**Unmanned orchard field vehicle with a trailed rotary tiller**

**Who and why**
- A university group studies soil care in hillside orchards. Tractors cannot enter the rows, and hand tillers tire their users.
- The group needs a small radio-controlled vehicle that tills while its operator walks clear of it.
- Two a year. Students will refit and repair them, so drives and wear parts must come off with hand tools.

**Size and mass**
- At most 750 mm wide, 850 mm high and 2,000 mm long, to pass under branches and fit a small trailer.
- At most 250 kg.

**Work**
- Loosen a strip at least 200 mm wide and 80 mm deep.
- Carry 46 N m at the tiller's rotor, 400 N of soil drag and 10 kg of clinging soil.
- Travel speed settable from 0.2 m/s or slower to at least 0.25 m/s, without slowing the tiller.
- With the tiller raised, everything on it clears the ground by at least 60 mm.

**Ground**
- Wet, soft soil and mud; one side often has no grip.
- Work on slopes up to 15 degrees, and hold there with engine and power off.
- Turn round within a 2.2 m circle at the row's end.

**Supply and safety**
- Eight-hour days away from mains power; refuelling is allowed.
- 24 V electrics, to suit the group's equipment.
- A stop button on the vehicle, to ISO 13850, halts travel and tiller even if the controller fails.

**Maker**
- The university's metal workshop.
- No moulds or press tools. Its deburring drum takes pieces up to 300 mm.

**Design reasoning**

**What mud and slope ask**

I size for the full 250 kg. On 15 degrees the slope pulls back with 250 × 9.81 × sin 15° = 635 N, and the soil adds 400 N. On a wheel of 155 mm radius, 1,035 N is 160 N m. I rate the axle at 250 N m, or 1,613 N, which leaves 578 N for rolling in mud.

A battery alone loses. Tilling and travel take about 1.5 kW, so eight hours is 12 kWh, roughly 100 kg of cells. I take a 6.3 kW air-cooled diesel with an 80 A alternator, and a 12 Ah battery for the peaks only.

**One track in front, two wheels behind**

A single front wheel would steer easily but sink. I estimate 500 N on the nose. A wheel that leaves a patch of 80 × 100 mm presses with 62 kPa; a track with 159 × 100 mm flat on the ground presses with 31 kPa. Two full-length side tracks would carry better still, but drag their whole length sideways in each turn. So there is one central track, 100 mm wide, and two driven rear wheels. For a turn the track swings up by 25 degrees about its sprocket, and only the belt under the sprocket still touches.

The track must keep pace with the wheels. The sprocket turns 3 × 15/24 = 1.875 times as fast as the axle, and its belt runs at 83 mm radius: 155.6 mm against the wheel's 155. The 0.4 % difference is lost in soil slip. I size the track's drive for 80 N m, which is 964 N of pull, more than the nose can grip.

**Steering without losing a wheel**

Braking one wheel throws away drive just when mud has taken the other. Separate wheel motors would each need the whole 160 N m, for when the other wheel slips, and the track would need a third motor kept in step with both.

I use one axle with a differential and two equal planetary rows. A 400 W servo turns the second row's ring; that speeds up one wheel and slows the other by the same amount. Held still, it locks the differential. Its 130 N m, half of it at each wheel, gives 419 N at each tyre and, at 295 mm from the middle, 247 N m of turning moment. That overcomes 462 N of side force at the sprocket, 535 mm ahead.

**From 3,600 rpm to a walking pace**

Belts from a 63 to a 140 mm pulley, three 19:57 spur stages and a 15:45 bevel pair bring 3,600 rpm down to 20 rpm, or 0.32 m/s. A governor servo slows the engine for 0.16 m/s. A sliding first pinion gives forward, neutral and reverse.

Unlimited, the engine could put 17 × 140/63 × 81, about 3,000 N m, into the axle. A 5 N m clutch on the gearbox input slips long before. The output shaft then sees most in reverse, where the gears before it make 38:1: 5 × 38 = 190 N m, or 215 MPa on the 16.5 mm core under its keyseat, so it is 42CrMo4. The last spur mesh carries 190/0.057 = 3,330 N on 16 mm of module 2 teeth, about 332 MPa at the root, which calls for case-hardened 16MnCr5. The bought bevel pinion takes the same 190 N m at 22.5 mm radius; its maker's rating must cover that before release.

The parking brake is spring-applied and sits behind the shift, so neutral cannot release the vehicle. Its 4 N m through 90:1 holds 360 N m; the slope asks 98. Two 28-tooth gears drop the drive 56 mm, from the axle's height to the sprocket's.

**Turning the soil behind**

A shaft drive to the tiller would have to pass the differential and bend through 55 degrees of lift, and the rotor would slow with the vehicle. A 1 kW motor on the arm avoids both. It drives the rotor at 188 rpm through a bevel box that shares its housing, covers and gears with the track's. Each tine then bites every 96 mm at 0.30 m/s.

The lift actuator gives 3,000 N. Its lever is shortest with the arm fully down, 60 mm, which still makes 179 N m. About 37 kg of tiller and soil at 0.25 m asks 91 N m.

The central bevel box costs something: the tines leave some 110 mm unworked between them. A share on a sliding shank opens that strip, but only when it is set low.

**Building two a year**

Castings would need patterns for two pieces, so gear cases are milled from 6061 blocks. Body, forks and track frame are laser-cut S235, welded or bolted. Hubs are bored after welding, so that the heat cannot pull their bores out of true. External spur gears are hobbed; bevel gears, bearings, track, tyres and motors are bought. Deck and hood are too long for the deburring drum, so their edges are brushed by hand.

The axle drive and gearbox are one unit that lifts in from below through slots in the side plates. Deck, crawler, engine and tiller follow. Belts, pulley and clutch are changed through a 148 mm hatch that passes the 144 mm pulley. The battery lifts off after two nuts and its two leads.

The rotor's 18 mm cable crosses the tiller's hinge in a free loop beside it. Each driver's return has its own stud on one bus bar. At the slowest travel the alternator gives about 74 A: rotor 50, steering 20, controller 4. Nothing is left over.

**Against the brief**

- Width: met, 666 mm; the battery shelf stands 6 mm outside the right wheel.
- Height: met, 766 mm. Length: met, 1,782 mm at worst, with the track's idler fully forward.
- Mass: met by estimate, 195 kg; a fifth more would still pass. To be weighed.
- Strip width: the tines reach across about 235 mm, but the middle is worked only by the share. Missed as an even strip, until a share works as deep as the next point asks.
- Depth: missed on hard ground. The tines reach 92 mm with the bevel box still clear, but the guard's skid then runs 44 mm deep in the middle strip. Where that strip stays hard, the skid touches down once the tines are about 60 mm deep. The low share cuts about 40 mm there. A fixed share behind the rotor must take the skid's place and loosen the whole gap between the tines to 80 mm; its drag has to be worked out against the 400 N.
- Ground clearance: met with the share high, 71 mm; missed with it low, 17 mm. Until the fixed share replaces it, the user must reset it before driving far, and the miss stays open. The tines rise from 80 mm deep to 100 mm clear, and a share behind them, farther from the hinge, rises more.
- Rotor torque: 46 N m rated, but not shown. 1 kW at 188 rpm is 51 N m before losses, so gear head and bevel box must keep 90 %; the supplier's efficiency figure has to settle it. Soil drag and clinging soil: met by the sums above.
- Speed: range met, 0.16 to 0.32 m/s, and 0.30 at rated load. The rotor has its own motor. At 1,800 rpm the diesel has only about 3 kW, but 74 A at 28 V, at an alternator's usual 60 %, asks 3.5 kW. Missed there, and with nothing to spare at the 0.2 m/s asked for: travel needs a lower gear, so that the engine turns faster. Full electrical load at the slowest speed is then to be tested.
- Slope: drive and brake torque met. Balance, across the slope and when climbing with the tiller raised, is to be tested.
- Turning: the raised nose sweeps about 900 mm from the axle's middle, a 1.8 m circle. Met on paper; scrub in wet soil is to be tested.
- Mud: sealed bearings in the track and at the rotor's pinion, shaft seals on the gear cases. With one wheel slipping, the other gets no more than the steering drive's rated 130 N m, or 839 N, beside the track's pull. Both to be tested. But on 15 degrees at full drag, that wheel and the track carry about 1,430 N and must pull 1,035, a grip of 0.72; wet soil gives less. Missed until more weight rests on the track.
- Eight-hour day: refuelling covers it; fuel use is to be tested.
- 24 V: met, with 28 V charging.
- Stop: the button cuts the supply to contactor, clutch, brake and fuel coils directly, without the processor. Conformity to ISO 13850 isn't shown: a welded contactor would leave the rotor on the battery. A second one in series and a yellow background must be added, then tested.
- Radio control: receiver and aerial are fitted; a stop on lost signal isn't shown, and must be programmed and tested before release.
- Two a year, no moulds or press tools, hand-tool service: met for belts, tines, wheels and whole drives; tyres are bonded to their rims, and pressed bearings need the workshop's press. A left and a right spare wheel, since the tread is directional, and two track rollers and an idler with their bearings pressed in and their caps loose, therefore go with each vehicle.

**Still open**

The model that follows doesn't have this yet:
- Fixed share behind the rotor: holds up release.
- Lower travel gear, weight on the track, second contactor, yellow background of the stop button: likewise.

design.py (build123d, millimetres) builds the pieces and their assembly, and ends with product, the parts list, where each made piece names the folder of its shop programs. Its other words: bodies: what moves as one, the first standing still; joins: how the copies of a body hold; joints: a tree, each at 0 in the pose drawn; stops: copies that meet at the end of a range; loops: pins that close a linkage; couples: gears, screws, belts and cables; followers: pushed along until they touch; rolls: how it runs on the floor; springs: their two ends; cables: drawn only; order: each copy with the way it comes from, and how far; show: about six seconds of the product at work; along: threaded on before the wire is fixed; digs: goes into the ground; yearly: how many are made in a year; spec: the ratings, loads, sizes and flows of such a product; drives: what moves each axis; tools: tool points with their payload. Part 1 of 6:

FILE: design.py
"""Orchard field working vehicle: one front track, two rear wheels, a steering differential and a trailed tiller."""

import functools
import math

from build123d import *

# The front is -x, the left side -y; the rear axle lies at x = 0.

# ---------------------------------------------------------------- stock and standard parts
SKIN, SHEET, PLATE, STOUT, THICK, CORE = 1.52, 3.04, 4.76, 6.35, 9.53, 19.05  # sheet and plate gauges
BAR, TUBE_WALL = 12.7, 3  # square bar; wall of the light tubes
EDGE = 0.5  # lead-in on turned edges and seats
EDGE_BREAK = 0.3  # on the cut edges of the large outer plates; smaller pieces that a hand meets are tumbled
TIGHT, SNUG = 0.03, 0.012  # interference of pressed seats, and of bearing seats (k6)
SLIP, EASY, FLOAT = 0.04, 0.12, 0.8  # clearance of a slip fit, of a large spigot, and along a pin in a welded fork
PUSH = 0.02  # clearance of a bearing's seat where nothing can back the shaft for a press: the ring is pushed on by hand, with retaining compound
PITCH = {3: 0.5, 4: 0.7, 5: 0.8, 6: 1, 8: 1.25, 10: 1.5, 12: 1.75}
CLEAR = {3: 3.4, 4: 4.5, 5: 5.5, 6: 6.6, 8: 9, 10: 11}
HEXAGON = {4: (7, 2.8, 3.2), 5: (8, 3.5, 4.7), 6: (10, 4, 5.2), 8: (13, 5.3, 6.8), 10: (16, 6.4, 8.4)}  # across flats, bolt head, nut
SOCKET = {3: (5.5, 2.5), 4: (7, 3), 5: (8.5, 4), 6: (10, 5), 8: (13, 6)}  # head, key
BEARINGS = {6005: (25, 47, 12), 6203: (17, 40, 12), 6204: (20, 47, 14), 6205: (25, 52, 15), 6304: (20, 52, 15), 6911: (55, 80, 13)}
SEAT = {number: outer - 0.005 for number, (_, outer, _) in BEARINGS.items()}  # K7 housing bores
CLIPS = {12: (11.5, 1), 14: (13.4, 1), 17: (16.2, 1), 20: (19, 1.2), 25: (23.9, 1.2), 55: (52, 2)}  # DIN 471: groove, thickness
BORE_CLIPS = {52: (55, 45.6, 2), 80: (83.5, 69.5, 2.5)}  # DIN 472: groove, inside, thickness
KEYS = {14: (5, 5, 3, 2.3), 17: (5, 5, 3, 2.3), 20: (6, 6, 3.5, 2.8), 25: (8, 7, 4, 3.3)}  # DIN 6885: width, height, depth in shaft, depth in hub
CLIP, SEAL = 1.2, 7  # thickness of the usual circlip and of a shaft seal
SPINDLE, SHAFT, AXLE = 17, 20, 25  # the three shaft sizes
HEX_END, HEX_CORNERS = 17, 19.4  # a bevel pinion sits on a hexagon, which leaves a tooth's depth of rim under its toe
HEX_FLATS, HEX_TIP = HEX_END - EASY, 16.85  # the shaft's flats and tip leave room for the bought pinion's tolerance; the torque centres it
HEX_SPARE = 3.3  # the tip with its circlip, and the play behind the pinion
PORT = 10  # M10 x 1, for the plugs and breathers of the gear cases

# ---------------------------------------------------------------- body
HALF = 200  # half the width over the side plates
INSIDE = HALF - PLATE
FRONT, REAR, BOTTOM, DECK, TOP = -342, 102, 57, 274, 367
BELLY, BELLY_END = 60, -160  # upper face and rear end of the belly plate
REAR_WALL_Z = 192
SIDE = [(FRONT, BOTTOM), (BELLY_END, BOTTOM), (-72, 131), (56, 131), (56, 205), (REAR, 205), (REAR, TOP), (-100, TOP), (-189, DECK), (FRONT, DECK)]
DECK_BOLTS = [(-321 + 47 * k, 251) for k in range(3)]
RIGHT_DECK_BOLTS = DECK_BOLTS[::2]  # the travel brake lies between them
BOLT_STRIP, SPARE_HOLE = (-204, 238), (-235, 223)  # on the left plate: the rear lower corner of the strip under its bolts, and a hole
JOG_BUTTONS = [(-18, 305), (26, 305)]
EDGE_BOLT = (-108, DECK + HEXAGON[8][0] / 2)  # through the left plate, into a nut on the deck's edge
COVER_TAB, COVER_TAB_SCREW = [(-100, TOP + SHEET), (-59, TOP + SHEET), (-59, 341, 2), (-125, 341, 2), (-100, TOP)], (-90, 357)
STOP_POST, STOP_POST_SIZE = (-7, 128), (50.8, 88.9, 105)  # on the right cover, beside the cool starter and away from the muffler
STOP_BUTTON, AERIAL, KEY_SWITCH = (0, 22), (0, -24), 28  # on the post's cap, and the height in its right side
BEARER_W = 31.75  # the two bars under the engine's feet
BAR_LENGTH, BAR_HOLES = 170, (-65, 0, 65)
COVER_BAR_X, BELLY_BAR_X = 5, -248
REAR_INSIDE = REAR - THICK
LEDGE_FRONT, LEDGE_SCREWS = 65, [(74, y) for y in (-176, -78, 78, 176)]
RIB_HEIGHTS = (76, 168)
CABLE_WAYS, CABLE_WAY = [(-96, -150), (-96, 150)], (80, 56, 12)  # in the deck: places; length, width and corner
FORK_BOLTS = [(-378, 91), (-378, 163), (-378, 127), (-431, 91), (-431, 127)]
FORK_DOWELS, FORK_DOWEL = [(-360, 145), (-438, 109)], 8  # on the right
FORK_LEFT = -195  # outer face of the left fork plate
FRONT_GROMMET, HOOD_GROMMET = (25, (-60, 250)), (25, (92, -42))  # hole and place
REAR_GLAND, ROTOR_GLAND, BRANCH_FUSES = (92, 312), (170, 336), (118, 338)  # on the rear wall
PLUG = (-84, 214)  # socket of the lift motor in the front wall
HATCH, HATCH_LAP, HATCH_PCD = 148, 5, 172  # the front wall's opening, through which belts, pulley and clutch are changed
HITCH_X, HITCH_TUBE, HITCH_Z = 166, 63.5, 227
HITCH_BOLTS = [(y, z) for y in (-24, 24) for z in (181, 272)]

# ---------------------------------------------------------------- wheels
WHEEL_R, WHEEL_Y, TYRE_W, TYRE_R, TYRE_LUGS = 155, 295, 70, 133, 8
AXLE_Z = WHEEL_R
RIM_D, RIM_W, SPOKE_D, HUB_D = 203.2, 56, 15.875, 38
SPOKES = [76 + 90 * k for k in range(4)]
SPOKE_ROOT = 10
HUB_Y, AXLE_END, CROSS_BOLT_Y = 230, 284, 252
FLANGE_BOLT, COLLAR_SCREW = 37.5, 22  # UFL005 flange bearing: its bolts each side of the axle, and its set screw

# ---------------------------------------------------------------- steering differential
# Stations run from the differential's centre toward the left wheel. All gear cases are packed with semi-fluid grease,
# and their joint faces get liquid sealant. Each has two ports, to fill it and to drain it.
DRIVE_Y = 122
MODULE, BACKLASH = 2, 0.16
SUN, PLANET, RING, STEER_WHEEL, STEER_PINION, PINION, WHEEL, TRANSFER = 24, 18, 60, 76, 22, 19, 57, 28  # teeth
DRIVE_BEVEL, CROWN, SPIDER, SIDE_GEAR, BOX_PINION, BOX_WHEEL = 15, 45, 10, 16, 15, 24
PLANET_R, PLANETS, PLANET_W, PIN_D, PIN_SEAT = MODULE * (SUN + PLANET) / 2, (0, 120, 240), 14, 14, 16
CASE_D, CASE_BORE, CASE_FLANGE, CASE_JOURNAL, CROWN_PCD, SUN_W = 92, 78, 128, 55 + SNUG, 112, 16
GEAR_NOSE, GEAR_BACK, GEAR_END, GEAR_HUB = 12.5, 27, 40, 40  # side gear: faces, and its hub's diameter
THRUST_FACE, SPIDER_BACK, PAD_W = GEAR_BACK + 1.2, 35.5, 26  # side gears and spider pinions thrust on bronze
CROWN_BACK, CASE_FACE, FLANGE_BACK = 35, 40, 46
HOUSING_START, MID_WALL, HOUSING_END, CUP_FLOOR, CUP_END, CUP_SINK = -36, 53, 83, 150, 171, 12
HEAD_GROOVE, HEAD_GROOVE_DEPTH = 22, 3  # in the mid wall: the crown screws' heads run round in it
HOUSING_R, HOUSING_BORE, CUP_BORE, COVER_PCD = 86, 142, 161, 157
ROW_1, ROW_2, RING_W, RING_D, RING_PCD = 80, 109, 18, 148, 136.5
CARRIER_AT, CARRIER_W, CARRIER_HUB, CARRIER_BUSH = 96, 16, 2.5, 10  # the hub is recessed for the suns
STEER_AT = ROW_2 + RING_W
STEER_BEARING = STEER_AT + 2
STEER_W, STEER_GROOVE = CUP_FLOOR - STEER_AT - 1, 4
STUB_D, STUB_SEAT, STUB_BEARING = 16, 17, 91.5  # the steering pinion's outboard journal: its size, its length in the pinion, its bearing's station
STEER_HUB, STEER_HUB_SCREW = 34, 31  # the steering pinion's hub, and its set screw from the start of the teeth
STEER_ANGLE, STEER_FACE, STEER_PCD, STEER_SPIGOT = 133, 80, 90, 50
CUP_SCREWS = [(64, 64), (64, -64), (-64, -64), (-96, 0), (0, 91)]
CUP_DOWELS, DOWEL = [(-82, -33), (34, 81)], 6
DOWEL_HOLE, DOWEL_SLOT, DOWEL_SLOT_DEPTH = DOWEL + 0.02, 8, 12  # a piece slides onto its dowels: the reamed hole, and the slot's length and depth
RING_SLOT = 6.6  # a ring's dowel slot is short, to spare its rim
HANGER_BOLTS = [(36, 58), (62, 36)]
NOSE = 108  # from the axle to the housing's front face
DRIVE_NOSE, DRIVE_BACK = 50.5, 78  # faces of the drive pinion, from the axle

# ---------------------------------------------------------------- gearbox
# Seen from the front, about the output shaft; stations run forward from the rear face.
INPUT = (MODULE * (PINION + WHEEL) / 2, 0)
FORWARD = (0, -MODULE * TRANSFER)
RAIL, RAIL_D, RAIL_OUT, RAIL_CAP, SHIFT = (124, -48), 12, 14, 18, 28
IDLER_SMALL, IDLER_BIG, IDLER_PIN = 17, 24, 16
BRAKE_PINION, BRAKE_ANGLE, BRAKE_END, BRAKE_W, BRAKE_PCD, BRAKE_CLOCK, BRAKE_SINK = 17, 117, 14, 32, 66, 30, 10
POINT_ROOT, POINT_LAND = 2.1, 0.2  # pointed tooth ends: how far under the pitch circle they begin, and the ridge's width
GEARBOX = (DRIVE_Y - INSIDE, 152, BELLY - AXLE_Z, 83)  # right, left, bottom, top
GEARBOX_CREST, GEARBOX_SINK = [(60, 93), (-48, 93), (GEARBOX[0], 78)], 10  # the top rises over the brake's shaft; depth of the screws' counterbores
GEARBOX_VENT, GEARBOX_DRAIN = (45, 50), (0, 40)  # in the right side and in the bottom: place, station
GEARBOX_PORT_DEPTHS = (30, 18)  # both run out into the gear room
REAR_WALL, SPLIT, FRONT_WALL, GEARBOX_FACE = 20, 74, 128, 152
STAGE_3, STAGE_2, STAGE_1, TRANSFER_AT = 22, 52, 85, 104
CLUSTER_W, CLUSTER_PINION, TRANSFER_W, SLIDER_W, SLIDER_HUB = 46, 17, 18, 12, 13
COLLAR_AT, COLLAR_W, COLLAR_BORE, COLLAR_D, FORK_CHEEK = -11, 5, 26, 33.4, 2.7  # the fork's collar, from the sliding pinion's teeth
RACEWAY, CAGE_W, SHIM = 24.02, 10, 0.5  # each cluster runs on two needle cages K 20 x 24 x 10
CLUSTER_SEAT, IDLER_SEAT, WHEEL_PRESS = 30, 26, 0.04  # the larger gears are pressed on, so that the hob clears them
GEARBOX_SCREWS = [(140, 71), (140, -83), (-63, 70), (-61, -83), (86, -83), (48, 82)]
GEARBOX_DOWELS = [(140, 45), (-55, -62)]
NOSE_SCREWS = [(p, q) for p in (-24, 24) for q in (-38, 38)]
GEARBOX_BOLTS = [(-50, 100), (-50, 136), (50, 118)]  # in the right side: height, station
BELLY_SCREWS = [(-35, 115), (105, 115)]
SHIFTER_AT, SHIFTER_SCREWS = 162, [(RAIL[1] + q, 100) for q in (-24, 24)]
SHIFT_GIVE, SEAT_FLANGE = 13, 3  # the springs let the actuator finish its stroke while the teeth find their gaps
SPRING_WIRE, SPRING_D, SPRING_COILS, SPRING_FREE, SPRING_FITTED = 1.5, 16, 7, 46, 30
# Each spring is caged: its washer stops on a sleeve in the link's eye, so the link leaves its place only under more than 39 N.
LINK_SLEEVE, LINK_SLEEVE_D, SPRING_WASHER = 5, 10, 1.6
LINK_PLAY, SEAT_LENGTH = (LINK_SLEEVE - PLATE) / 2, SEAT_FLANGE + SPRING_FITTED + SPRING_WASHER
LINK_AT = GEARBOX_FACE + 1
ROD_END = LINK_AT - LINK_PLAY - SEAT_LENGTH
RAIL_CLIP = FRONT_WALL - SHIFT - 1.5  # it meets the front wall 0.5 past reverse; the link meets it 1 past forward
RAIL_VENT, RAIL_PORT, RAIL_PORT_AT = 4, 3, REAR_WALL + 4  # the bore and the cross hole that open the rail's cap to the case
RAIL_SENSOR, RAIL_SENSOR_SCREWS = (SHIFTER_AT, -10), [(2, g) for g in (88, 124)]  # reads the rail itself
CLUTCH_W, CLUTCH_FACE, CLUTCH_PCD, PULLEY_PCD, PULLEY_AT = 22, 28, 94, 60, 190
BIG_PULLEY, SMALL_PULLEY, CHARGING_PULLEY = 140, 63, 150  # datum diameters, SPZ section; a belt passes between the big pulley and the forward shaft
GROOVES = (8, 20)  # from the big pulley's rear face

# ---------------------------------------------------------------- engine and alternator
ENGINE_X, CRANK_Z = -282, 446
FEET_X, FEET_Y = (39, 126), (-128, 128)
ENGINE_FEET = [(x, y) for x in FEET_X for y in FEET_Y]
ENGINE_BASE = DECK - CRANK_Z
FAN_R, FAN_FROM, FAN_TO = 156, 145, 240
ALTERNATOR = (-332, -125, 404)
ALTERNATOR_EARS, ALTERNATOR_SWING = [(-38, 64), (22, -72)], 7
ALTERNATOR_BELT_X = -293
CHARGING_CLAMP = (-294, -176)
BRACKET_BOLTS = [(-300, ALTERNATOR[1] + y) for y in (-22, 44)]
# The alternator's guard, about its axis as seen from behind: the corners of its band, its bend, and its screws on the bracket
SHROUD, SHROUD_BEND, SHROUD_SCREWS = [(268, 122), (70, 122), (-45, 32), (-45, -42), (11, -42)], 2, [(6, 90), (-24, -56)]
BRACKET_EDGE, TAB_BEND = 67, 4.5  # the band stands off the bracket by its tabs' bend, and so passes the alternator's bolt
BELT_GUARD, BELT_GUARD_BOLTS = (-40, 144, 238, 478), [(y, 253) for y in (-20, 42, 104)]  # left, right, bottom, top
COWL_BEND, COWL_LEAN, COWL_SCREW = 5, 35, (60, 46)  # the belt guard's top leans back onto the alternator's guard; their screw, across and up the slope
TENSIONER, TENSIONER_SLOT = (78, 328), (48, 99)  # the slot takes belts of 916 to 948 mm

# ---------------------------------------------------------------- bevel box: one at the track, one at the rotor
BOX_HALF, BOX_W, BOX_BORE, BOX_PCD = 50, 32, 78, 89
NECK_AT, NECK_END, NECK_BORE, NECK_HOLES = 56, 133, 56, 24
BOX_FLANGE, BOX_BOSS, BOX_PILOT, BOX_PORTS = 42, 53, 58, [(-22, 0), (22, 0)]
BOX_SIDE_HOLES = [(a, b) for a in (-41, 41) for b in (-22, 22)]
PINION_NOSE, PINION_BACK, WHEEL_NOSE = 25, 52, 4

# ---------------------------------------------------------------- crawler, about the sprocket's axis
SPROCKET_X, SPROCKET_Z = -535, AXLE_Z + FORWARD[1]
TRACK_W = 100
TRACK_T, TREAD, CORD, TRACK_LUGS, SPROCKET_TEETH = 9, 11, 4, 25, 10
SPROCKET_R = SPROCKET_Z - TRACK_T - TREAD
ROLLER_R, IDLER_R, ROLLER_W, ROLLER_Y = 48, 68, 25, 17
ROLLER_BORE, ROLLER_JOURNAL, CAP_PRESS = 40 - 0.025, 17 - 0.01, 0.08  # a 6203 whose outer ring turns: N7 in the alloy, g6 on the axle; the hub cap's interference
NOSE_IDLER, UPPER_ROLLER, ROAD_1, ROAD_2 = (-341, 130), (-148, 162), (-258, -23), (-159, ROLLER_R - SPROCKET_R)
ROLLERS = [UPPER_ROLLER, ROAD_1, ROAD_2]
TRACK_BOWS = (430, 300, 250, 0, 0)  # the stiff belt arches over its free spans
BEAM_Y = CORE / 2 + STOUT
BEAM_BOLTS = [(-236, 85), (-237, 62), (-157, 70), (-158, 49)]
FRAME_PCD, SPROCKET_HUB, SPROCKET_BOSS = 80, 20, 42
SLIDE_LOW, SLIDE_HIGH, SLIDE_END, SLIDE_HORN = 96, 132, -176, -284
GUIDE_TOP, POST_BACK, POST_W, POST_TOP, TENSION_Z, LOCK_X = 154, -256, 18, 180, 166, -208  # the tension bolt has 23 mm to go
WORM_Y, WORM_W, WORM_PCD, WORM_OFFSET = -108, 78, 75, 40
DRUM_BEARING, DRUM_END, DRUM_BOSS, DRUM_BOSS_END = 35, 48, 96, 53.5  # a guide drum runs on each side of the sprocket
TRACK_LIFT, STOP_D, STOP_FLATS, STOP_LENGTH, STOP_SPACER = 25, 54, 38, 8, 12  # the frame hub's flats meet the stop plate a degree past each end of the lift

# ---------------------------------------------------------------- tiller, along and across the arm from its hinge
HINGE, ARM_ANGLE = (265, 213), -18
ROTOR = (246, -14)
ARM_D, KNUCKLE_BACK, KNUCKLE_W, CLEVIS_W = 69.85, 46, 44, 51
CLEVIS_SPAN = (-45, 71)
EYE_BODY, EYE_ARM, EYE_D, EYE_GAP = (124, 376), (93, 68), 12, 25  # the actuator's tube passes between the horns
TILLER_LIFT, STROKE, ROD_LENGTH = (-20, 35), (-61, 29), 156  # fully raised, the tines clear the ground by 100
TINE_STATIONS, TINE_BOLTS, TINE_LEAN, ROTOR_SPIN = (66, 82, 98, 114), (38, 58), 14, 170
TINE_W, TINE_KNEE, TINE_ARC, TINE_SWEEP, TINE_BEVEL, TINE_LAND = 22, 76, 66, 80, 5, 1
SLEEVE_FROM, SLEEVE_TO, SLEEVE_BOLT = 54, 130, 120
GUARD_D, GUARD_U, GUARD_V, GUARD_END = 44.45, 376, 84, -48
GUARD_BEND = 72  # the tightest that this tube bends
GUARD_GAP, STUB_FROM = 23, 181
# The shank slides through the arm's tube. In the lowest of its four settings the share cuts 43 deep, ahead of the bevel box, and lifts 17 clear.
SHANK_U, SHANK_W, SHANK_HEAD, SHANK_END, SHANK_HOLES, SHARE_PITCH = 130, 32, 21, -150, [-28 - 19 * k for k in range(6)], 38
SHANK_BOLTS = [(SHANK_U, v) for v in SHANK_HOLES[3:5]]
ARM_PLUG = (118, 235)  # closes the hole through which the shank is greased: its place along the tube, and its angle round it
HOOD_FROM, HOOD_TO, HOOD_TOP, HOOD_HEM = 61, 460, 263, 128
ROOF_HALF, ROOF_SLOPE, ROOF_ANGLE, HOOD_BEND, HIP, HIP_SETBACK = 40, 99, 22, 2, 18, 12
HOOD_LIP, FLAP, FLAP_RISE, FLAP_POINT = 28, 4, 5, [(341, HOOD_HEM), (408, 79, 2), (HOOD_TO, 135)]  # the rubber flaps hang on the roof's lips
STRIP_W, STRIP_DROP, FLAP_STRIP, FRONT_STRIP = 22, 11, (110, 64), (90, 56)  # clamp strips: length, and pitch of their bolts
FRONT_STRIP_Y, REAR_STRIP_Y, FRONT_FLAP_RISE = -84, 70, 18
ROOF_BOLTS, ROOF_STUD = [(250, 0), (270, 0)], (340, 0)  # spare fixings on the ridge
ARCH_HALF, ARCH_TOP = 34, 214  # the actuator's motor enters the hood's front as the tiller rises
HEAD = 84  # height of the rotor motor's gear head
HOOD_SCREWS = [(u, y) for u in (-66, 66) for y in (-22, 22)]
JUNCTION_BOX = (-8, 150, 212, 80)  # front, bottom, top, width
JUNCTION = (26, 178)
SCREEN_BOLT = (28, 165)  # earths the motor cable's screen
JUNCTION_SCREWS = [(JUNCTION[0], JUNCTION[1] + v) for v in (-19, 19)]
STRUT_BOLTS, STRUT_Y = [(72, ROTOR[1]), (98, ROTOR[1])], ARM_D / 2 + HEXAGON[8][2]  # the strut lies on two nuts
STAY_BOLT, STAY_TOP, STAY_W = (150, ROTOR[1]), 198, 16  # the hood's stay, on the left

# ---------------------------------------------------------------- electrics
BATTERY, BATTERY_SIZE, BATTERY_ROD, SHELF = (-255, 268), (130, 118, 175), 74, 222  # on a shelf outside the right side plate, ahead of the wheel
ISOLATOR = (-140, 296)  # in the right side plate
BUS_BAR, BUS_STUDS, BUS_SCREWS = (-136, 332), [(y, z) for y in (-20, 0, 20) for z in (-10, 10)], 72  # on the rear wall
CONTROL_BOX, CONTROL_SIZE, GLAND_Z = (22, 0), (110, 140, 66), 38
BOARD, BOARD_HOLES = (84, 100), [(x, y) for x in (-37, 37) for y in (-45, 45)]
BOARD_PLUGS = {"SUPPLY": (-26, 45), "STOP": (-16, 44), "CONTACTOR": (-4.5, 43), "CLUTCH": (6.5, 43), "BRAKE": (17.5, 43), "FUEL": (28.5, 43), "RADIO": (-34, -29), "SPEED": (-19, -29),
               "LIFT": (-4, -29), "POSITIONS": (22, -29), "JOG": (-26, -42), "STEERING": (-11, -42), "THROTTLE": (3, -42), "ROTOR": (19, -42)}
GLANDS = [(0, -1), (0, 1), (-30, 1)]  # of the control box: place and side
CONTROL_SCREWS = [(x, y) for x in (-40, 40) for y in (-56, 56)]
ROTOR_DRIVER, FOOT = (-68, 324), 4  # on the right side plate; thickness of a module's foot
STEER_DRIVER, LIFT_DRIVER, CONTACTOR, FUSE = (59, -133), (58, 128), (-10, 150), (-8, -142)
CABLE_CLIPS, CLIP_REACH = [(-148, -186, 0), (-34, 119, 180), *[(x, y, turn) for x, turn in ((-112, 90), (-94, -90)) for y in (-70, 70)]], 17  # place and turn
HEAT_SINK, SINK_SIZE, SINK_FINS, SINK_SCREWS = (-56, 316), (110, 80, 30), 10, 48  # outside the right side plate, behind the rotor driver


# ================================================================ sketches and features
def polar(r, angle, centre=(0, 0)):
    return centre[0] + r * math.cos(math.radians(angle)), centre[1] + r * math.sin(math.radians(angle))


def circle_of(pcd, count, first=0, centre=(0, 0)):
    return [polar(pcd / 2, first + 360 * k / count, centre) for k in range(count)]


def bearing_to(a, b):
    return math.degrees(math.atan2(b[1] - a[1], b[0] - a[0]))


def crossing(a, ra, b, rb):
    """The point ra from a and rb from b that lies left of the line from a to b."""
    span = math.dist(a, b)
    return polar(ra, bearing_to(a, b) + math.degrees(math.acos((ra**2 + span**2 - rb**2) / (2 * ra * span))), a)


def outline(points, r=0):
    """A polygon with its corners rounded by r, or each by its own third number."""
    area = sum(a[0] * b[1] - b[0] * a[1] for a, b in zip(points, [*points[1:], points[0]]))
    points, corners = list(points)[:: 1 if area > 0 else -1], []
    for a, p, b in zip([points[-1], *points], points, [*points[1:], points[0]]):
        radius, turn = p[2] if len(p) > 2 else r, math.remainder(bearing_to(p, b) - bearing_to(a, p), 360)
        back = radius * math.tan(math.radians(abs(turn)) / 2)
        corners.append((polar(back, bearing_to(p, a), p), polar(1, bearing_to(a, p)), polar(back, bearing_to(p, b), p)))
    edges = []
    for (start, heading, end), following in zip(corners, [*corners[1:], corners[0]]):
        if math.dist(start, end) > 1e-6:
            edges.append(Edge.make_tangent_arc(start, heading, end))
        if math.dist(end, following[0]) > 1e-6:
            edges.append(Edge.make_line(end, following[0]))
    return Face(Wire(edges))


def rectangle(x0, x1, y0, y1, r=0):
    return outline([(x0, y0), (x1, y0), (x1, y1), (x0, y1)], r)


def discs(d, points=((0, 0),)):
    return Sketch([Face(Wire.make_circle(d / 2, Plane((*p, 0)))) for p in points])


def band(wheels, grow=0, bows=None):
    """The edges of a band round wheels (x, y, radius), counter-clockwise from the first; a span is straight or bowed.

    A wheel of negative radius runs on the band's back.
    """
    leave, arrive, edges = [], [], []
    pairs = list(zip(wheels, [*wheels[1:], wheels[0]], bows or [0] * len(wheels)))
    for a, b, bow in pairs:
        if bow:
            centre = crossing(a[:2], bow - a[2], b[:2], bow - b[2])
            leave.append(bearing_to(centre, a))
            arrive.append(bearing_to(centre, b))
        else:
            leave.append(bearing_to(a, b) - math.degrees(math.acos((a[2] - b[2]) / math.dist(a[:2], b[:2]))))
            arrive.append(leave[-1])
    for k, (a, b, bow) in enumerate(pairs):
        wrap = (leave[k] - arrive[k - 1]) % 360 - 360 * (a[2] < 0)
        edges.append(Edge.make_three_point_arc(*[polar(a[2] + grow, arrive[k - 1] + wrap * f, a) for f in (0, 0.5, 1)]))
        start, end = polar(a[2] + grow, leave[k], a), polar(b[2] + grow, arrive[k], b)
        edges.append(Edge.make_tangent_arc(start, polar(1, leave[k] + 90), end) if bow else Edge.make_line(start, end))
    return edges


def hull(*wheels):
    return Face(Wire(band(wheels)))


def blended(faces, r):
    """The faces as one, with the hollow corners between them rounded."""
    with BuildSketch() as sketch:
        for face in faces:
            add(face)
        face = sketch.face()
        around = lambda v: sum(face.is_inside(polar(0.3, a, tuple(v))) for a in range(5, 360, 15))
        fillet([v for v in sketch.vertices() if around(v) > 13], r)
    return sketch.sketch


def slab(sketch, z0, z1, plane=Plane.XY, mode=Mode.ADD):
    """Extrudes a sketch between two heights over a plane."""
    extrude(plane.offset(z0).location * sketch, amount=z1 - z0, dir=plane.z_dir, mode=mode)


def cut(sketch, z0, z1, plane=Plane.XY):
    slab(sketch, z0, z1, plane, Mode.SUBTRACT)


def block(x0, x1, y0, y1, z0, z1, r=0, mode=Mode.ADD):
    slab(rectangle(x0, x1, y0, y1, r), z0, z1, mode=mode)


def spin(section, plane=Plane.XY, mode=Mode.ADD):
    """Revolves a half section (radius, height) about a plane's normal."""
    revolve(plane.location * Plane.XZ.location * section, Axis(plane.origin, plane.z_dir), mode=mode)


def steps(start, outer, inner=(), edge=EDGE):
    """The half section of a turned piece. outer and inner: (diameter, up to) from start on; standing corners are chamfered."""
    def side(rows):
        points, z = [], start
        for row in rows:
            points += [(row[0] / 2, z), (row[-2] / 2, row[-1])]
            z = row[-1]
        return points

    ring = side(outer) + side(inner or [(0, outer[-1][-1])])[::-1]
    ring = [p for p, q in zip(ring, [*ring[1:], ring[0]]) if math.dist(p, q) > 1e-6]
    points = []
    for a, p, b in zip([ring[-1], *ring], ring, [*ring[1:], ring[0]]):
        turn = (bearing_to(p, b) - bearing_to(a, p)) % 360
        if edge and p[0] > 0 and abs(turn - 90) < 1 and min(math.dist(a, p), math.dist(p, b)) > 2.7 * edge:
            points += [polar(edge, bearing_to(p, a), p), polar(edge, bearing_to(p, b), p)]
        else:
            points.append(p)
    return outline(points)


def face_at(origin, normal, x_dir=None):
    return Plane(origin=origin, z_dir=normal, x_dir=x_dir or ((0, 1, 0) if normal[0] else (1, 0, 0)))


def sink(profile, points, plane):
    """Cuts a round hollow (radius, depth) into the face that the plane lies on, at each point."""
    section = outline([(0, 0), *[(r, -depth) for r, depth in profile], (0, -profile[-1][1])] if profile[-1][0] else [(0, 0), *[(r, -depth) for r, depth in profile]])
    tool = Solid.revolve((Plane.XZ.location * section).face(), 360, Axis.Z)
    add([plane.location * Pos(*p) * tool for p in points], mode=Mode.SUBTRACT)


def holes(d, points, depth, plane):
    sink([(d / 2, 0), (d / 2, depth)], points, plane)


def blind(d, points, depth, plane, pilot, spare):
    """A tapped or reamed hole, with the pilot hole and the drill's point beyond it."""
    tip = pilot / 2 / math.tan(math.radians(59))
    sink([(d / 2, 0), (d / 2, depth), (pilot / 2, depth), (pilot / 2, depth + spare), (0, depth + spare + tip)], points, plane)


def tapped(d, points, depth, plane):
    blind(d, points, depth, plane, round(d - PITCH[d] + 0.01, 1), 2 * PITCH[d])


def seat(rows, points, plane):
    """A stepped bore (diameter, down to) with a lead-in."""
    profile, depth = [(rows[0][0] / 2 + EDGE, 0)], EDGE
    for d, to in rows:
        profile += [(d / 2, depth), (d / 2, to)]
        depth = to
    sink(profile, points, plane)


def top(z):
    return Plane.XY.offset(z)


def under(z):
    """The face that looks down at z; y runs backward on it."""
    return Plane(origin=(0, 0, z), x_dir=(1, 0, 0), z_dir=(0, 0, -1))


def flipped(points):
    return [(x, -y) for x, y in points]


def dowel_seats(dowels, z):
    """In a joint face that looks down: a hole for the first dowel, and for the second a slot that points at the first."""
    hole, slot = dowels
    blind(DOWEL_HOLE, flipped([hole]), 11, under(z), DOWEL - 0.2, 2)
    with BuildSketch(mode=Mode.PRIVATE) as sketch:
        with Locations(slot):
            SlotOverall(DOWEL_SLOT, DOWEL + SLIP, rotation=bearing_to(slot, hole))
    cut(sketch.sketch, z, z + DOWEL_SLOT_DEPTH)


def leg_plane(plane, a, b, angle, t, r):
    """The bend's axis along the edge a to b of a sheet (metal on its left), and the plane of the leg beyond: x along, y outward."""
    along = plane.from_local_coords((*b, 0)) - plane.from_local_coords((*a, 0))
    start = Plane(origin=plane.from_local_coords(((a[0] + b[0]) / 2, (a[1] + b[1]) / 2, 0)), x_dir=-along, z_dir=plane.z_dir)
    lift = t + r if angle > 0 else -r
    return start, Axis(start.from_local_coords((0, 0, lift)), start.x_dir * math.copysign(1, angle)), Plane(start.location * Pos(0, 0, lift) * Rot(angle, 0, 0) * Pos(0, 0, -lift))


def flange(plane, a, b, angle, t, r, leg):
    """Bends a leg (a length or a sketch) off the edge a to b; a positive angle folds up. Gives the leg's plane."""
    start, axis, beyond = leg_plane(plane, a, b, angle, t, r)
    half = math.dist(a, b) / 2
    revolve(start.location * Plane.XZ.location * rectangle(-half, half, 0, t), axis, abs(angle))
    slab(rectangle(-half, half, 0, leg) if isinstance(leg, (int, float)) else leg, 0, t, beyond)
    return beyond


def grooved(d, clips, end):
    """Rows of a plain shaft with a circlip groove from each station on."""
    root, thick = CLIPS[round(d)]
    return [row for z in sorted(clips) for row in ((d, z - 0.05), (root, z + thick + 0.05))] + [(d, end)]


def eased(d, clips, further_clips, end):
    """Rows of a grooved shaft that steps down from k6 to a push fit, at the last of its first clips."""
    return grooved(d + SNUG, clips, end)[:-1] + grooved(d - PUSH, further_clips, end)


def key_shape(d, length):
    with BuildSketch() as sketch:
        SlotOverall(length, KEYS[d][0], rotation=90)
    return sketch.sketch


def keyseats(d, seats):
    """Pockets for parallel keys (middle, length) on the +x side of a shaft."""
    for middle, length in seats:
        cut(key_shape(d, length), d / 2 - KEYS[d][2], d, face_at((0, 0, middle), (1, 0, 0)))


def hex_end(z0, z1):
    cut(Face(Wire.make_circle(SHAFT), [hexagon(HEX_FLATS).outer_wire()]), z0, z1)


def pinion_seat(nose, back):
    """Rows of a shaft from its tip to the back of its bevel pinion."""
    return [*grooved(HEX_TIP, [nose - 1], nose + 0.5), (HEX_CORNERS, back + 0.3)]


def keyway(d, z0, z1, turn=0):
    cut(Rot(0, 0, turn) * rectangle(0, d / 2 + KEYS[d][3], -KEYS[d][0] / 2, KEYS[d][0] / 2), z0, z1)


def half_tooth(radius, teeth, module, play, pressure=20):
    """Half the angle that an involute tooth fills at a radius."""
    involute = lambda a: math.tan(a) - a
    base = module * teeth / 2 * math.cos(math.radians(pressure))
    return math.degrees((math.pi / 2 - play / module) / teeth + involute(math.radians(pressure)) - involute(math.acos(min(base / radius, 1))))


def tooth_ring(teeth, low, high, play, turn=0):
    """Involute teeth between two radii, the first on +x."""
    start = max(low, MODULE * teeth / 2 * math.cos(math.radians(20)))
    radii = [start + (high - start) * f for f in (0, 0.12, 0.3, 0.6, 1)]
    flank = [(r, half_tooth(r, teeth, MODULE, play)) for r in radii]
    edges = []
    for k in range(teeth):
        a = turn + 360 * k / teeth
        up, down = [polar(r, a - h) for r, h in flank], [polar(r, a + h) for r, h in flank[::-1]]
        foot = [polar(low, a + h) for h in (-flank[0][1], flank[0][1], 360 / teeth - flank[0][1])]
        edges += [Edge.make_spline([Vector(p) for p in up]), Edge.make_line(up[-1], down[0]), Edge.make_spline([Vector(p) for p in down]), Edge.make_line(foot[1], foot[2])]
        if start > low:
            edges += [Edge.make_line(foot[0], up[0]), Edge.make_line(down[-1], foot[1])]
    return Wire(edges)


def tip_d(teeth):
    return MODULE * (teeth + 2)


def spur_teeth(teeth, z0, z1):
    """Cuts the gaps of a spur gear into its blank."""
    gaps = Face(Wire.make_circle(tip_d(teeth) / 2 + 2), [tooth_ring(teeth, MODULE * (teeth / 2 - 1.25), tip_d(teeth) / 2 + 0.2, BACKLASH)])
    cut(gaps, z0, z1)


def pointing(teeth):
    """Where the vee between two pointed tooth ends begins, and its depth."""
    apex = MODULE * teeth / 2 - POINT_ROOT
    return apex, apex * math.sin(math.pi / teeth) - POINT_LAND / 2


def pointed_ends(teeth, face):
    """Gives each tooth a 90 degree roof on one face of a gear, so that it finds its way into mesh."""
    (apex, depth), half = pointing(teeth), 180 / teeth

    def vee(r):
        corner, reach = (apex - r / math.sin(math.radians(half)), 0), r / math.tan(math.radians(half)) + 3 * MODULE
        return Pos(0, 0, r - depth) * outline([(*corner, r), polar(reach, -half, corner), polar(reach, half, corner)]).outer_wire()

    gap = Solid.make_loft([vee(0.05), vee(depth + 0.05)], ruled=True)
    add([face.location * Rot(0, 0, half * (2 * k + 1)) * gap for k in range(teeth)], mode=Mode.SUBTRACT)


def ring_gaps():
    return Face(tooth_ring(RING, MODULE * (RING / 2 - 0.8), MODULE * (RING / 2 + 1.25), -BACKLASH, 180 / RING))


def bevel_teeth(teeth, mate, module, width, bore, nose, back):
    """A straight bevel gear with its apex at the origin; nose and back: its section (radius, height) from the teeth to the bore."""
    cone, reach = math.atan2(teeth, mate), module * math.hypot(teeth, mate) / 2
    spot = lambda along, out: (along * math.sin(cone) + out * math.cos(cone), along * math.cos(cone) - out * math.sin(cone))
    root = lambda along: spot(along, -1.15 * module * along / reach)
    spin(outline([(bore / 2, nose[0][1]), *nose, root(reach - width - 0.8), root(reach + 0.8), *back, (bore / 2, back[-1][1])]))
    virtual = teeth / math.cos(cone)
    pitch = module * virtual / 2

    def section(along):
        def corner(out, side):
            up, across = polar(pitch + out * module, side * half_tooth(pitch + max(out, -0.9) * module, virtual, module, 0.1 * module, 25))
            r, h = spot(along, (up - pitch) * along / reach)
            return r, across * along / reach, h

        flanks = [Edge.make_three_point_arc(*[corner(out, side) for out in (-0.9, 0.05, 0.9)]) for side in (-1, 1)]
        joins = [(corner(0.9, -1), corner(0.9, 1)), (corner(-0.9, 1), corner(-1.5, 1)), (corner(-1.5, 1), corner(-1.5, -1)), (corner(-1.5, -1), corner(-0.9, -1))]
        return Wire([*flanks, *[Edge.make_line(a, b) for a, b in joins]])

    tooth = Solid.make_loft([section(reach - width), section(reach)], ruled=True)
    add([Rot(0, 0, 360 * k / teeth) * tooth for k in range(teeth)])


def vee_rows(datum, middles, end):
    """Rows of a pulley's rim with SPZ grooves."""
    return [row for z in middles for row in ((datum + 4, z - 4.85), (datum + 4, datum - 18, z - 1.35), (datum - 18, z + 1.35), (datum - 18, datum + 4, z + 4.85))] + [(datum + 4, end)]


def hexagon(across):
    return outline(circle_of(across / math.cos(math.radians(30)), 6))


def along_y(x, y, z, way=-1, turn=0):
    """A place whose z points to the left (way -1) or to the right."""
    return Plane(origin=(x, y, z), x_dir=(1, 0, 0), z_dir=(0, way, 0)).location * Rot(0, 0, turn)


def along_x(x, y, z, way=-1, turn=0):
    """A place whose z points forward (way -1) or back; its y is up."""
    return Plane(origin=(x, y, z), x_dir=(0, way, 0), z_dir=(way, 0, 0)).location * Rot(0, 0, turn)


def meshed(turn, teeth, other, toward):
    """How a spur gear of other teeth is turned, if it lies toward that angle from the first."""
    return toward + 180 + 180 / other + (toward - turn) * teeth / other


FLIP = Rot(180, 0, 0)

# ---------------------------------------------------------------- places that follow from the sizes
STEER = polar(MODULE * (STEER_WHEEL + STEER_PINION) / 2, STEER_ANGLE)
REVERSE = crossing((0, 0), MODULE * (WHEEL + IDLER_SMALL) / 2, INPUT, MODULE * (PINION + IDLER_BIG) / 2)
BRAKE = polar(MODULE * (WHEEL + BRAKE_PINION) / 2, BRAKE_ANGLE)
BRAKE_SCREWS = circle_of(BRAKE_PCD, 2, BRAKE_CLOCK, BRAKE)
RING_DOWELS = circle_of(RING_PCD, 2, 22.5)
TURN_B = meshed(0, WHEEL, PINION, 0)
TURN_A = meshed(TURN_B, WHEEL, PINION, 180)
TURN_INPUT = meshed(TURN_A, WHEEL, PINION, 0)
TURN_BRAKE = meshed(TURN_A, WHEEL, BRAKE_PINION, BRAKE_ANGLE)
TURN_FORWARD = meshed(0, TRANSFER, TRANSFER, -90)
TURN_SPROCKET = TURN_FORWARD * BOX_PINION / BOX_WHEEL + 180 / BOX_WHEEL
TURN_STEER = meshed(0, STEER_WHEEL, STEER_PINION, STEER_ANGLE)
TURN_UPRIGHT = (90 - ROTOR_SPIN) * BOX_WHEEL / BOX_PINION + 180 / BOX_PINION
TURN_REVERSE = min(
    (meshed(TURN_A, WHEEL, IDLER_SMALL, bearing_to((0, 0), REVERSE)) + 360 * k / IDLER_SMALL for k in range(IDLER_SMALL)),
    key=lambda a: abs(math.remainder(a - meshed(TURN_INPUT, PINION, IDLER_BIG, bearing_to(INPUT, REVERSE)), 360 / IDLER_BIG)),
)
CRANK_END = NOSE + PULLEY_AT + sum(GROOVES) + ENGINE_X - 1  # from the engine's face
TENSIONER_X = -NOSE - PULLEY_AT - (sum(GROOVES) + ROLLER_W) / 2
AXLE_BOLTS = circle_of(2 * FLANGE_BOLT, 2, 0, (0, AXLE_Z))  # of the flange bearings, in the side plates
HATCH_AT = (DRIVE_Y - INPUT[0], AXLE_Z)
HATCH_SCREWS = circle_of(HATCH_PCD, 3, 30, HATCH_AT)
FORK_RIGHT = DRIVE_Y + BOX_FLANGE  # inner face of the right fork plate
TRACK_APEX = -NOSE - SPROCKET_X  # the track's bevel apex, as a station of the gearbox
ROD_EYE = polar(math.hypot(*EYE_ARM), bearing_to((0, 0), EYE_ARM) + ARM_ANGLE, HINGE)
ACTUATOR_LENGTH = math.dist(EYE_BODY, ROD_EYE)
HOOD_HALF = ROOF_HALF + HOOD_BEND + SKIN + ROOF_SLOPE * math.cos(math.radians(ROOF_ANGLE))
HOOD_EAVE = HOOD_TOP - HOOD_BEND - SKIN - ROOF_SLOPE * math.sin(math.radians(ROOF_ANGLE))
STRIP_V, SIDE_STRIPS = HOOD_EAVE - STRIP_DROP, (HOOD_FROM + FLAP_STRIP[0] / 2 + 1, HOOD_TO - FLAP_STRIP[0] / 2 - 1)
SADDLE_AT = ROTOR[1] + NECK_END + HEAD

# The faces of the gear cases' ports, the breather's first, and of the speed sensor
BEVEL_PORTS, PLANET_PORTS = [[face_at((HOUSING_R, 0, z), (1, 0, 0)), face_at((0, -HOUSING_R, z), (0, -1, 0))] for z in (0, CARRIER_AT + CARRIER_W / 2)]
GEARBOX_PORTS = [face_at((GEARBOX[0], *GEARBOX_VENT), (-1, 0, 0)), face_at((GEARBOX_DRAIN[0], GEARBOX[2], GEARBOX_DRAIN[1]), (0, -1, 0))]
BOX_FLOOR = face_at((0, -BOX_HALF, 0), (0, -1, 0))
SENSOR_FACE = face_at((GEARBOX[1], 0, STAGE_3 + CLUSTER_W - 7), (1, 0, 0))

# Circlips (station) and keys (middle, length) of each shaft
RIGHT_CLIPS, LEFT_CLIPS = [GEAR_NOSE - CLIP], [GEAR_NOSE - CLIP, STEER_BEARING - CLIP, STEER_BEARING + 15, CUP_FLOOR - CLIP]
GEAR_KEY, SUN_KEY, SUN_KEYS = (26.5, 25), (ROW_2 + 9.3, 18), (0, 120, 240)
OUTPUT_CLIPS = [STAGE_2 + CLUSTER_W + SHIM + 0.2, TRANSFER_AT - CLIP, FRONT_WALL - CLIP]
TRANSFER_KEY = (TRANSFER_AT + 11.5, 20)
OUTPUT_KEYS = [(25, 50), TRANSFER_KEY]
INPUT_CLIPS = [FRONT_WALL - 1, PULLEY_AT + 14]
INPUT_KEYS, BRAKE_KEY = [(99, 50), (178, 50)], (GEARBOX_FACE + 11, 14)
FORWARD_CLIPS = OUTPUT_CLIPS[1:]
UPRIGHT_CLIP, UPRIGHT_KEY = PINION_BACK + 14, (NECK_END + 32, 50)
BOX_CLIPS, BOX_KEY = [-BOX_W, WHEEL_NOSE - CLIP, BOX_W - CLIP], (17.5, 25)
SPROCKET_CLIPS, SPROCKET_KEY = [*BOX_CLIPS, DRIVE_Y - SPROCKET_HUB - CLIP, DRIVE_Y + SPROCKET_HUB], (DRIVE_Y, 36)
TRUNNION_KEY = (-WORM_Y + WORM_W / 2, 50)


# ================================================================ standard parts
def shank(d, length, start=0):
    spin(outline([(0, start), (d / 2, start), (d / 2, 0.6 - length), (d / 2 - 0.6, -length), (0, -length)]))


@functools.cache
def make_hex_bolt(d, length):
    across, head, _ = HEXAGON[d]
    with BuildPart() as part:
        slab(hexagon(across), 0, head)
        spin(outline([(0, 0), (across, 0), (across, head - across * 0.4), (across / 2, head), (0, head)]), mode=Mode.INTERSECT)
        shank(d, length)
    return part.part


@functools.cache
def make_cap_screw(d, length):
    head, key = SOCKET[d]
    with BuildPart() as part:
        spin(outline([(0, 0), (head / 2, 0), (head / 2, 0.9 * d), (head / 2 - 0.1 * d, d), (0, d)]))
        cut(hexagon(key), 0.45 * d, d)
        shank(d, length)
    return part.part


@functools.cache
def make_button_screw(d, length):
    head = {5: 9.5, 6: 10.5}[d]
    with BuildPart() as part:
        spin(outline([(0, 0), (head / 2, 0), (head / 2, 0.08 * d), (0.4 * head, 0.33 * d), (0.22 * head, 0.55 * d), (0, 0.55 * d)]))
        cut(hexagon(d - 2.4), 0.15 * d, d)
        shank(d, length)
    return part.part

@functools.cache
def make_sunk_screw(d, length):
    with BuildPart() as part:
        spin(outline([(0, 0), (1.12 * d, 0), (d / 2, -0.62 * d), (0, -0.62 * d)]))
        shank(d, length, -0.62 * d)
        cut(hexagon(d - 2), -0.44 * d, 0)
    return part.part


@functools.cache
def make_set_screw(d, length):
    with BuildPart() as part:
        shank(d, length)
        cut(hexagon(d / 2), -0.5 * d, 0)
    return part.part


def make_rod(d, length):
    with BuildPart() as part:
        shank(d, length)
    return part.part


@functools.cache
def make_nut(d, insert=False):
    across, _, high = HEXAGON[d]
    with BuildPart() as part:
        slab(hexagon(across), 0, high)
        if insert:
            spin(steps(high, [(0.94 * across, 0.8 * across, high + max(0.3 * d, 1.8))], edge=0))
        cut(discs(d), 0, 2 * d)
    return part.part


@functools.cache
def make_sleeve_part(bore, outer, length):
    """A washer, plain bush, needle bearing or stand-off."""
    with BuildPart() as part:
        spin(steps(0, [(outer, length)], [(bore, length)], edge=0))
    return part.part


@functools.cache
def make_dowel(d, length):
    with BuildPart() as part:
        spin(steps(0, [(d, length)], edge=0.1 * d))
    return part.part


@functools.cache
def make_inner_ring(number):
    bore, outer, width = BEARINGS[number]
    with BuildPart() as part:
        spin(steps(0, [(bore + 0.32 * (outer - bore), width)], [(bore, width)], edge=0.3))
    return part.part


@functools.cache
def make_outer_ring(number):
    bore, outer, width = BEARINGS[number]
    with BuildPart() as part:
        spin(steps(0, [(outer, width)], [(bore + 0.32 * (outer - bore) + 0.5, width)], edge=0.3))
    return part.part


@functools.cache
def make_seal(bore, outer):
    rim = outer / 2 + 0.1  # the rubber rim is larger than its seat
    with BuildPart() as part:
        spin(outline([(bore / 2, 2), (bore / 2 + 2, 2), (bore / 2 + 2, 5), (outer / 2 - 1.5, 5), (outer / 2 - 1.5, 0), (outer / 2 - EDGE, 0), (rim, EDGE),
                      (rim, SEAL), (bore / 2 + 1, SEAL), (bore / 2, 3)]))
    return part.part


@functools.cache
def make_circlip(d):
    root, thick = CLIPS[d]
    with BuildPart() as part:
        slab(discs(max(d + 3.4, 1.12 * d), [(0.4, 0)]), 0, thick)
        cut(discs(root), 0, thick)
        cut(rectangle(-d, 0, -1, 1), 0, thick)
    return part.part


def make_bore_clip(d):
    groove, inside, thick = BORE_CLIPS[d]
    with BuildPart() as part:
        spin(steps(0, [(groove, thick)], [(inside, thick)], edge=0))
        cut(rectangle(-d, 0, -4, 4), 0, thick)
    return part.part


def make_breather():
    with BuildPart() as part:
        shank(PORT, 8)
        slab(hexagon(14), 0, 5)
        spin(steps(5, [(8, 8), (12, 14)]))
    return part.part


@functools.cache
def make_key(d, length):
    """Lies as it does in a shaft along z."""
    with BuildPart() as part:
        slab(key_shape(d, length), d / 2 - KEYS[d][2], d / 2 - KEYS[d][2] + KEYS[d][1], face_at((0, 0, 0), (1, 0, 0)))
    return part.part


def sun_key_shape(r=0):
    """The square-ended key, or with r its seat, which is longer by the cutter's corners."""
    return rectangle(-KEYS[AXLE][0] / 2, KEYS[AXLE][0] / 2, -SUN_KEY[1] / 2 - r, SUN_KEY[1] / 2 + r, r)


def make_sun_key():
    _, height, depth, _ = KEYS[AXLE]
    with BuildPart() as part:
        slab(sun_key_shape(), AXLE / 2 - depth, AXLE / 2 - depth + height, face_at((0, 0, 0), (1, 0, 0)))
    return part.part


def make_flange_bearing():
    """UFL005 housing with its outer ring and grease nipple."""
    with BuildPart() as part:
        slab(hull((FLANGE_BOLT, 0, 10), (0, 0, 28), (-FLANGE_BOLT, 0, 10), (0, -0.1, 28)), 0, 8)
        spin(steps(8, [(54, 48, 18)], edge=0))
        slab(discs(7, [(0, -11)]), 22, 36, face_at((0, 0, 0), (0, 1, 0)))
        cut(discs(33.5), 0, 18)
        cut(discs(36.5), 0, 4)
        cut(discs(36.5), 14, 18)
        cut(discs(CLEAR[8], circle_of(2 * FLANGE_BOLT, 2)), 0, 8)
    return part.part


def make_flange_bearing_ring():
    with BuildPart() as part:
        spin(steps(1, [(36, 3.9), (33, 14.1), (36, 26)], [(AXLE, 26)], edge=0.3))
        holes(5, [(0, COLLAR_SCREW)], 8, face_at((18, 0, 0), (1, 0, 0)))
    return part.part


# ================================================================ stock bevel gears, case-hardened
def make_crown_gear():
    with BuildPart() as part:
        bevel_teeth(CROWN, DRIVE_BEVEL, 3, 18, CASE_D, [(47.5, 19.5)], [(64, CROWN_BACK)])
        holes(8, circle_of(CROWN_PCD, 6), 11, top(CROWN_BACK))
    return part.part


def make_drive_pinion():
    with BuildPart() as part:
        bevel_teeth(DRIVE_BEVEL, CROWN, 3, 18, HEX_END - 1, [(13.8, DRIVE_NOSE)], [(14.2, 72), (14.2, DRIVE_BACK)])
        cut(hexagon(HEX_END + SLIP), DRIVE_NOSE, DRIVE_BACK)
    return part.part


def make_side_gear():
    with BuildPart() as part:
        bevel_teeth(SIDE_GEAR, SPIDER, 4, 11, AXLE, [(17.5, GEAR_NOSE)], [(28.5, GEAR_BACK), (GEAR_HUB / 2 - 0.04, GEAR_BACK), (GEAR_HUB / 2 - 0.04, GEAR_END)])
        keyway(AXLE, GEAR_NOSE, GEAR_END)
    return part.part


def make_spider_pinion():
    with BuildPart() as part:
        bevel_teeth(SPIDER, SIDE_GEAR, 4, 11, PIN_D + 0.1, [(9.5, 23.6)], [(15, SPIDER_BACK)])
    return part.part


def make_box_pinion():
    with BuildPart() as part:
        bevel_teeth(BOX_PINION, BOX_WHEEL, 3, 11, HEX_END - 1, [(13.8, PINION_NOSE)], [(17, 41), (17, PINION_BACK)])
        cut(hexagon(HEX_END + SLIP), PINION_NOSE, PINION_BACK)
    return part.part


def make_box_wheel():
    with BuildPart() as part:
        bevel_teeth(BOX_WHEEL, BOX_PINION, 3, 11, AXLE, [(19, WHEEL_NOSE), (19, 18)], [(32, 28), (20, 28), (20, BOX_W - CLIP)])
        keyway(AXLE, WHEEL_NOSE, BOX_W)
    return part.part


# ================================================================ steering differential
def housing_outline(*front):
    """Round the gears, with a lug at each screw; front: the corners ahead of the axle, from the top down."""
    high, low, bottom, _, crest = [(*p, 12) for p in CUP_SCREWS]
    return hull(low, (0, 0, HOUSING_R), high, crest, *front, bottom, (0, 0, HOUSING_R))


def make_bevel_housing():
    front = face_at((-NOSE, 0, 0), (-1, 0, 0), (0, 0, 1))
    with BuildPart() as part:
        slab(housing_outline((6 - NOSE, 48, 6), (6 - NOSE, -48, 6)), HOUSING_START, HOUSING_END)
        seat([(HOUSING_BORE, MID_WALL - HOUSING_START), (SEAT[6911], MID_WALL + 13 - HOUSING_START), (72, ROW_1 - HOUSING_START)], [(0, 0)], under(HOUSING_START))
        cut(Face(Wire.make_circle((CROWN_PCD + HEAD_GROOVE) / 2), [Wire.make_circle((CROWN_PCD - HEAD_GROOVE) / 2)]), MID_WALL, MID_WALL + HEAD_GROOVE_DEPTH)
        tapped(6, circle_of(COVER_PCD, 6, 30), 14, under(HOUSING_START))
        seat([(RING_D, HOUSING_END - ROW_1), (114, HOUSING_END - ROW_1 + 3)], [(0, 0)], top(HOUSING_END))
        blind(DOWEL, RING_DOWELS, 10, top(ROW_1), DOWEL - 0.2, 2)
        tapped(5, circle_of(RING_PCD, 8), 14, top(ROW_1))
        tapped(8, CUP_SCREWS, 17, top(HOUSING_END))
        blind(DOWEL, CUP_DOWELS, 10, top(HOUSING_END), DOWEL - 0.2, 2)
        seat([(SEAT[6304], NOSE - 60)], [(0, 0)], front)
        tapped(8, NOSE_SCREWS, 17, front)
        for port in BEVEL_PORTS:
            holes(PORT, [(0, 0)], 16, port)
    return part.part


def make_planet_housing():
    half = STEER_FACE / 2
    with BuildPart() as part:
        slab(housing_outline((STEER[0] + half - 8, STEER[1] + half - 8, 8), (STEER[0] - half + 8, STEER[1] + half - 8, 8), (*CUP_SCREWS[3], 12)), HOUSING_END, CUP_END)
        cut(discs(CUP_BORE), HOUSING_END, CUP_FLOOR)
        seat([(SEAT[6005], 12), (36, 14)], [(0, 0)], under(CUP_FLOOR))
        dowel_seats(CUP_DOWELS, HOUSING_END)
        seat([(40, SEAL)], [(0, 0)], top(CUP_END))
        seat([(STEER_SPIGOT, CUP_END - STUB_BEARING - 16), (22, CUP_END - STUB_BEARING)], [STEER], top(CUP_END))
        holes(CLEAR[8], CUP_SCREWS, CUP_END - HOUSING_END, top(CUP_END))
        holes(15, CUP_SCREWS, CUP_SINK, top(CUP_END))
        tapped(6, circle_of(STEER_PCD, 4, 45, STEER), 14, top(CUP_END))
        tapped(8, HANGER_BOLTS, 13, top(CUP_END))
        for port in PLANET_PORTS:
            holes(PORT, [(0, 0)], 7, port)
    return part.part


def make_axle_cover():
    face, end = -HOUSING_START, INSIDE - DRIVE_Y
    with BuildPart() as part:
        spin(steps(face - 4, [(HOUSING_BORE - EASY, face), (2 * HOUSING_R, end)], [(102, face), (SEAT[6911], face + 13), (72, face + 15), (30, end - SEAL - 1), (40, end)]))
        holes(CLEAR[6], circle_of(COVER_PCD, 6, 30), end - face, top(end))
        holes(11, circle_of(COVER_PCD, 6, 30), end - face - 18, top(end))
        tapped(8, circle_of(2 * FLANGE_BOLT, 2), 15, top(end))
    return part.part


def make_differential_case():
    with BuildPart() as part:
        spin(steps(HOUSING_START - 13, [(CASE_JOURNAL, HOUSING_START), (62, HOUSING_START + 2), (CASE_D, CROWN_BACK), (CASE_FLANGE, CASE_FACE)],
                   [(26, -GEAR_END - 0.5), (GEAR_HUB, -THRUST_FACE), (CASE_BORE, CASE_FACE)]))
        holes(CLEAR[8], circle_of(CROWN_PCD, 6), CASE_FACE - CROWN_BACK, top(CASE_FACE))
        holes(PIN_D, [(0, 0)], CASE_D, face_at((CASE_D / 2, 0, 0), (1, 0, 0)))
    return part.part
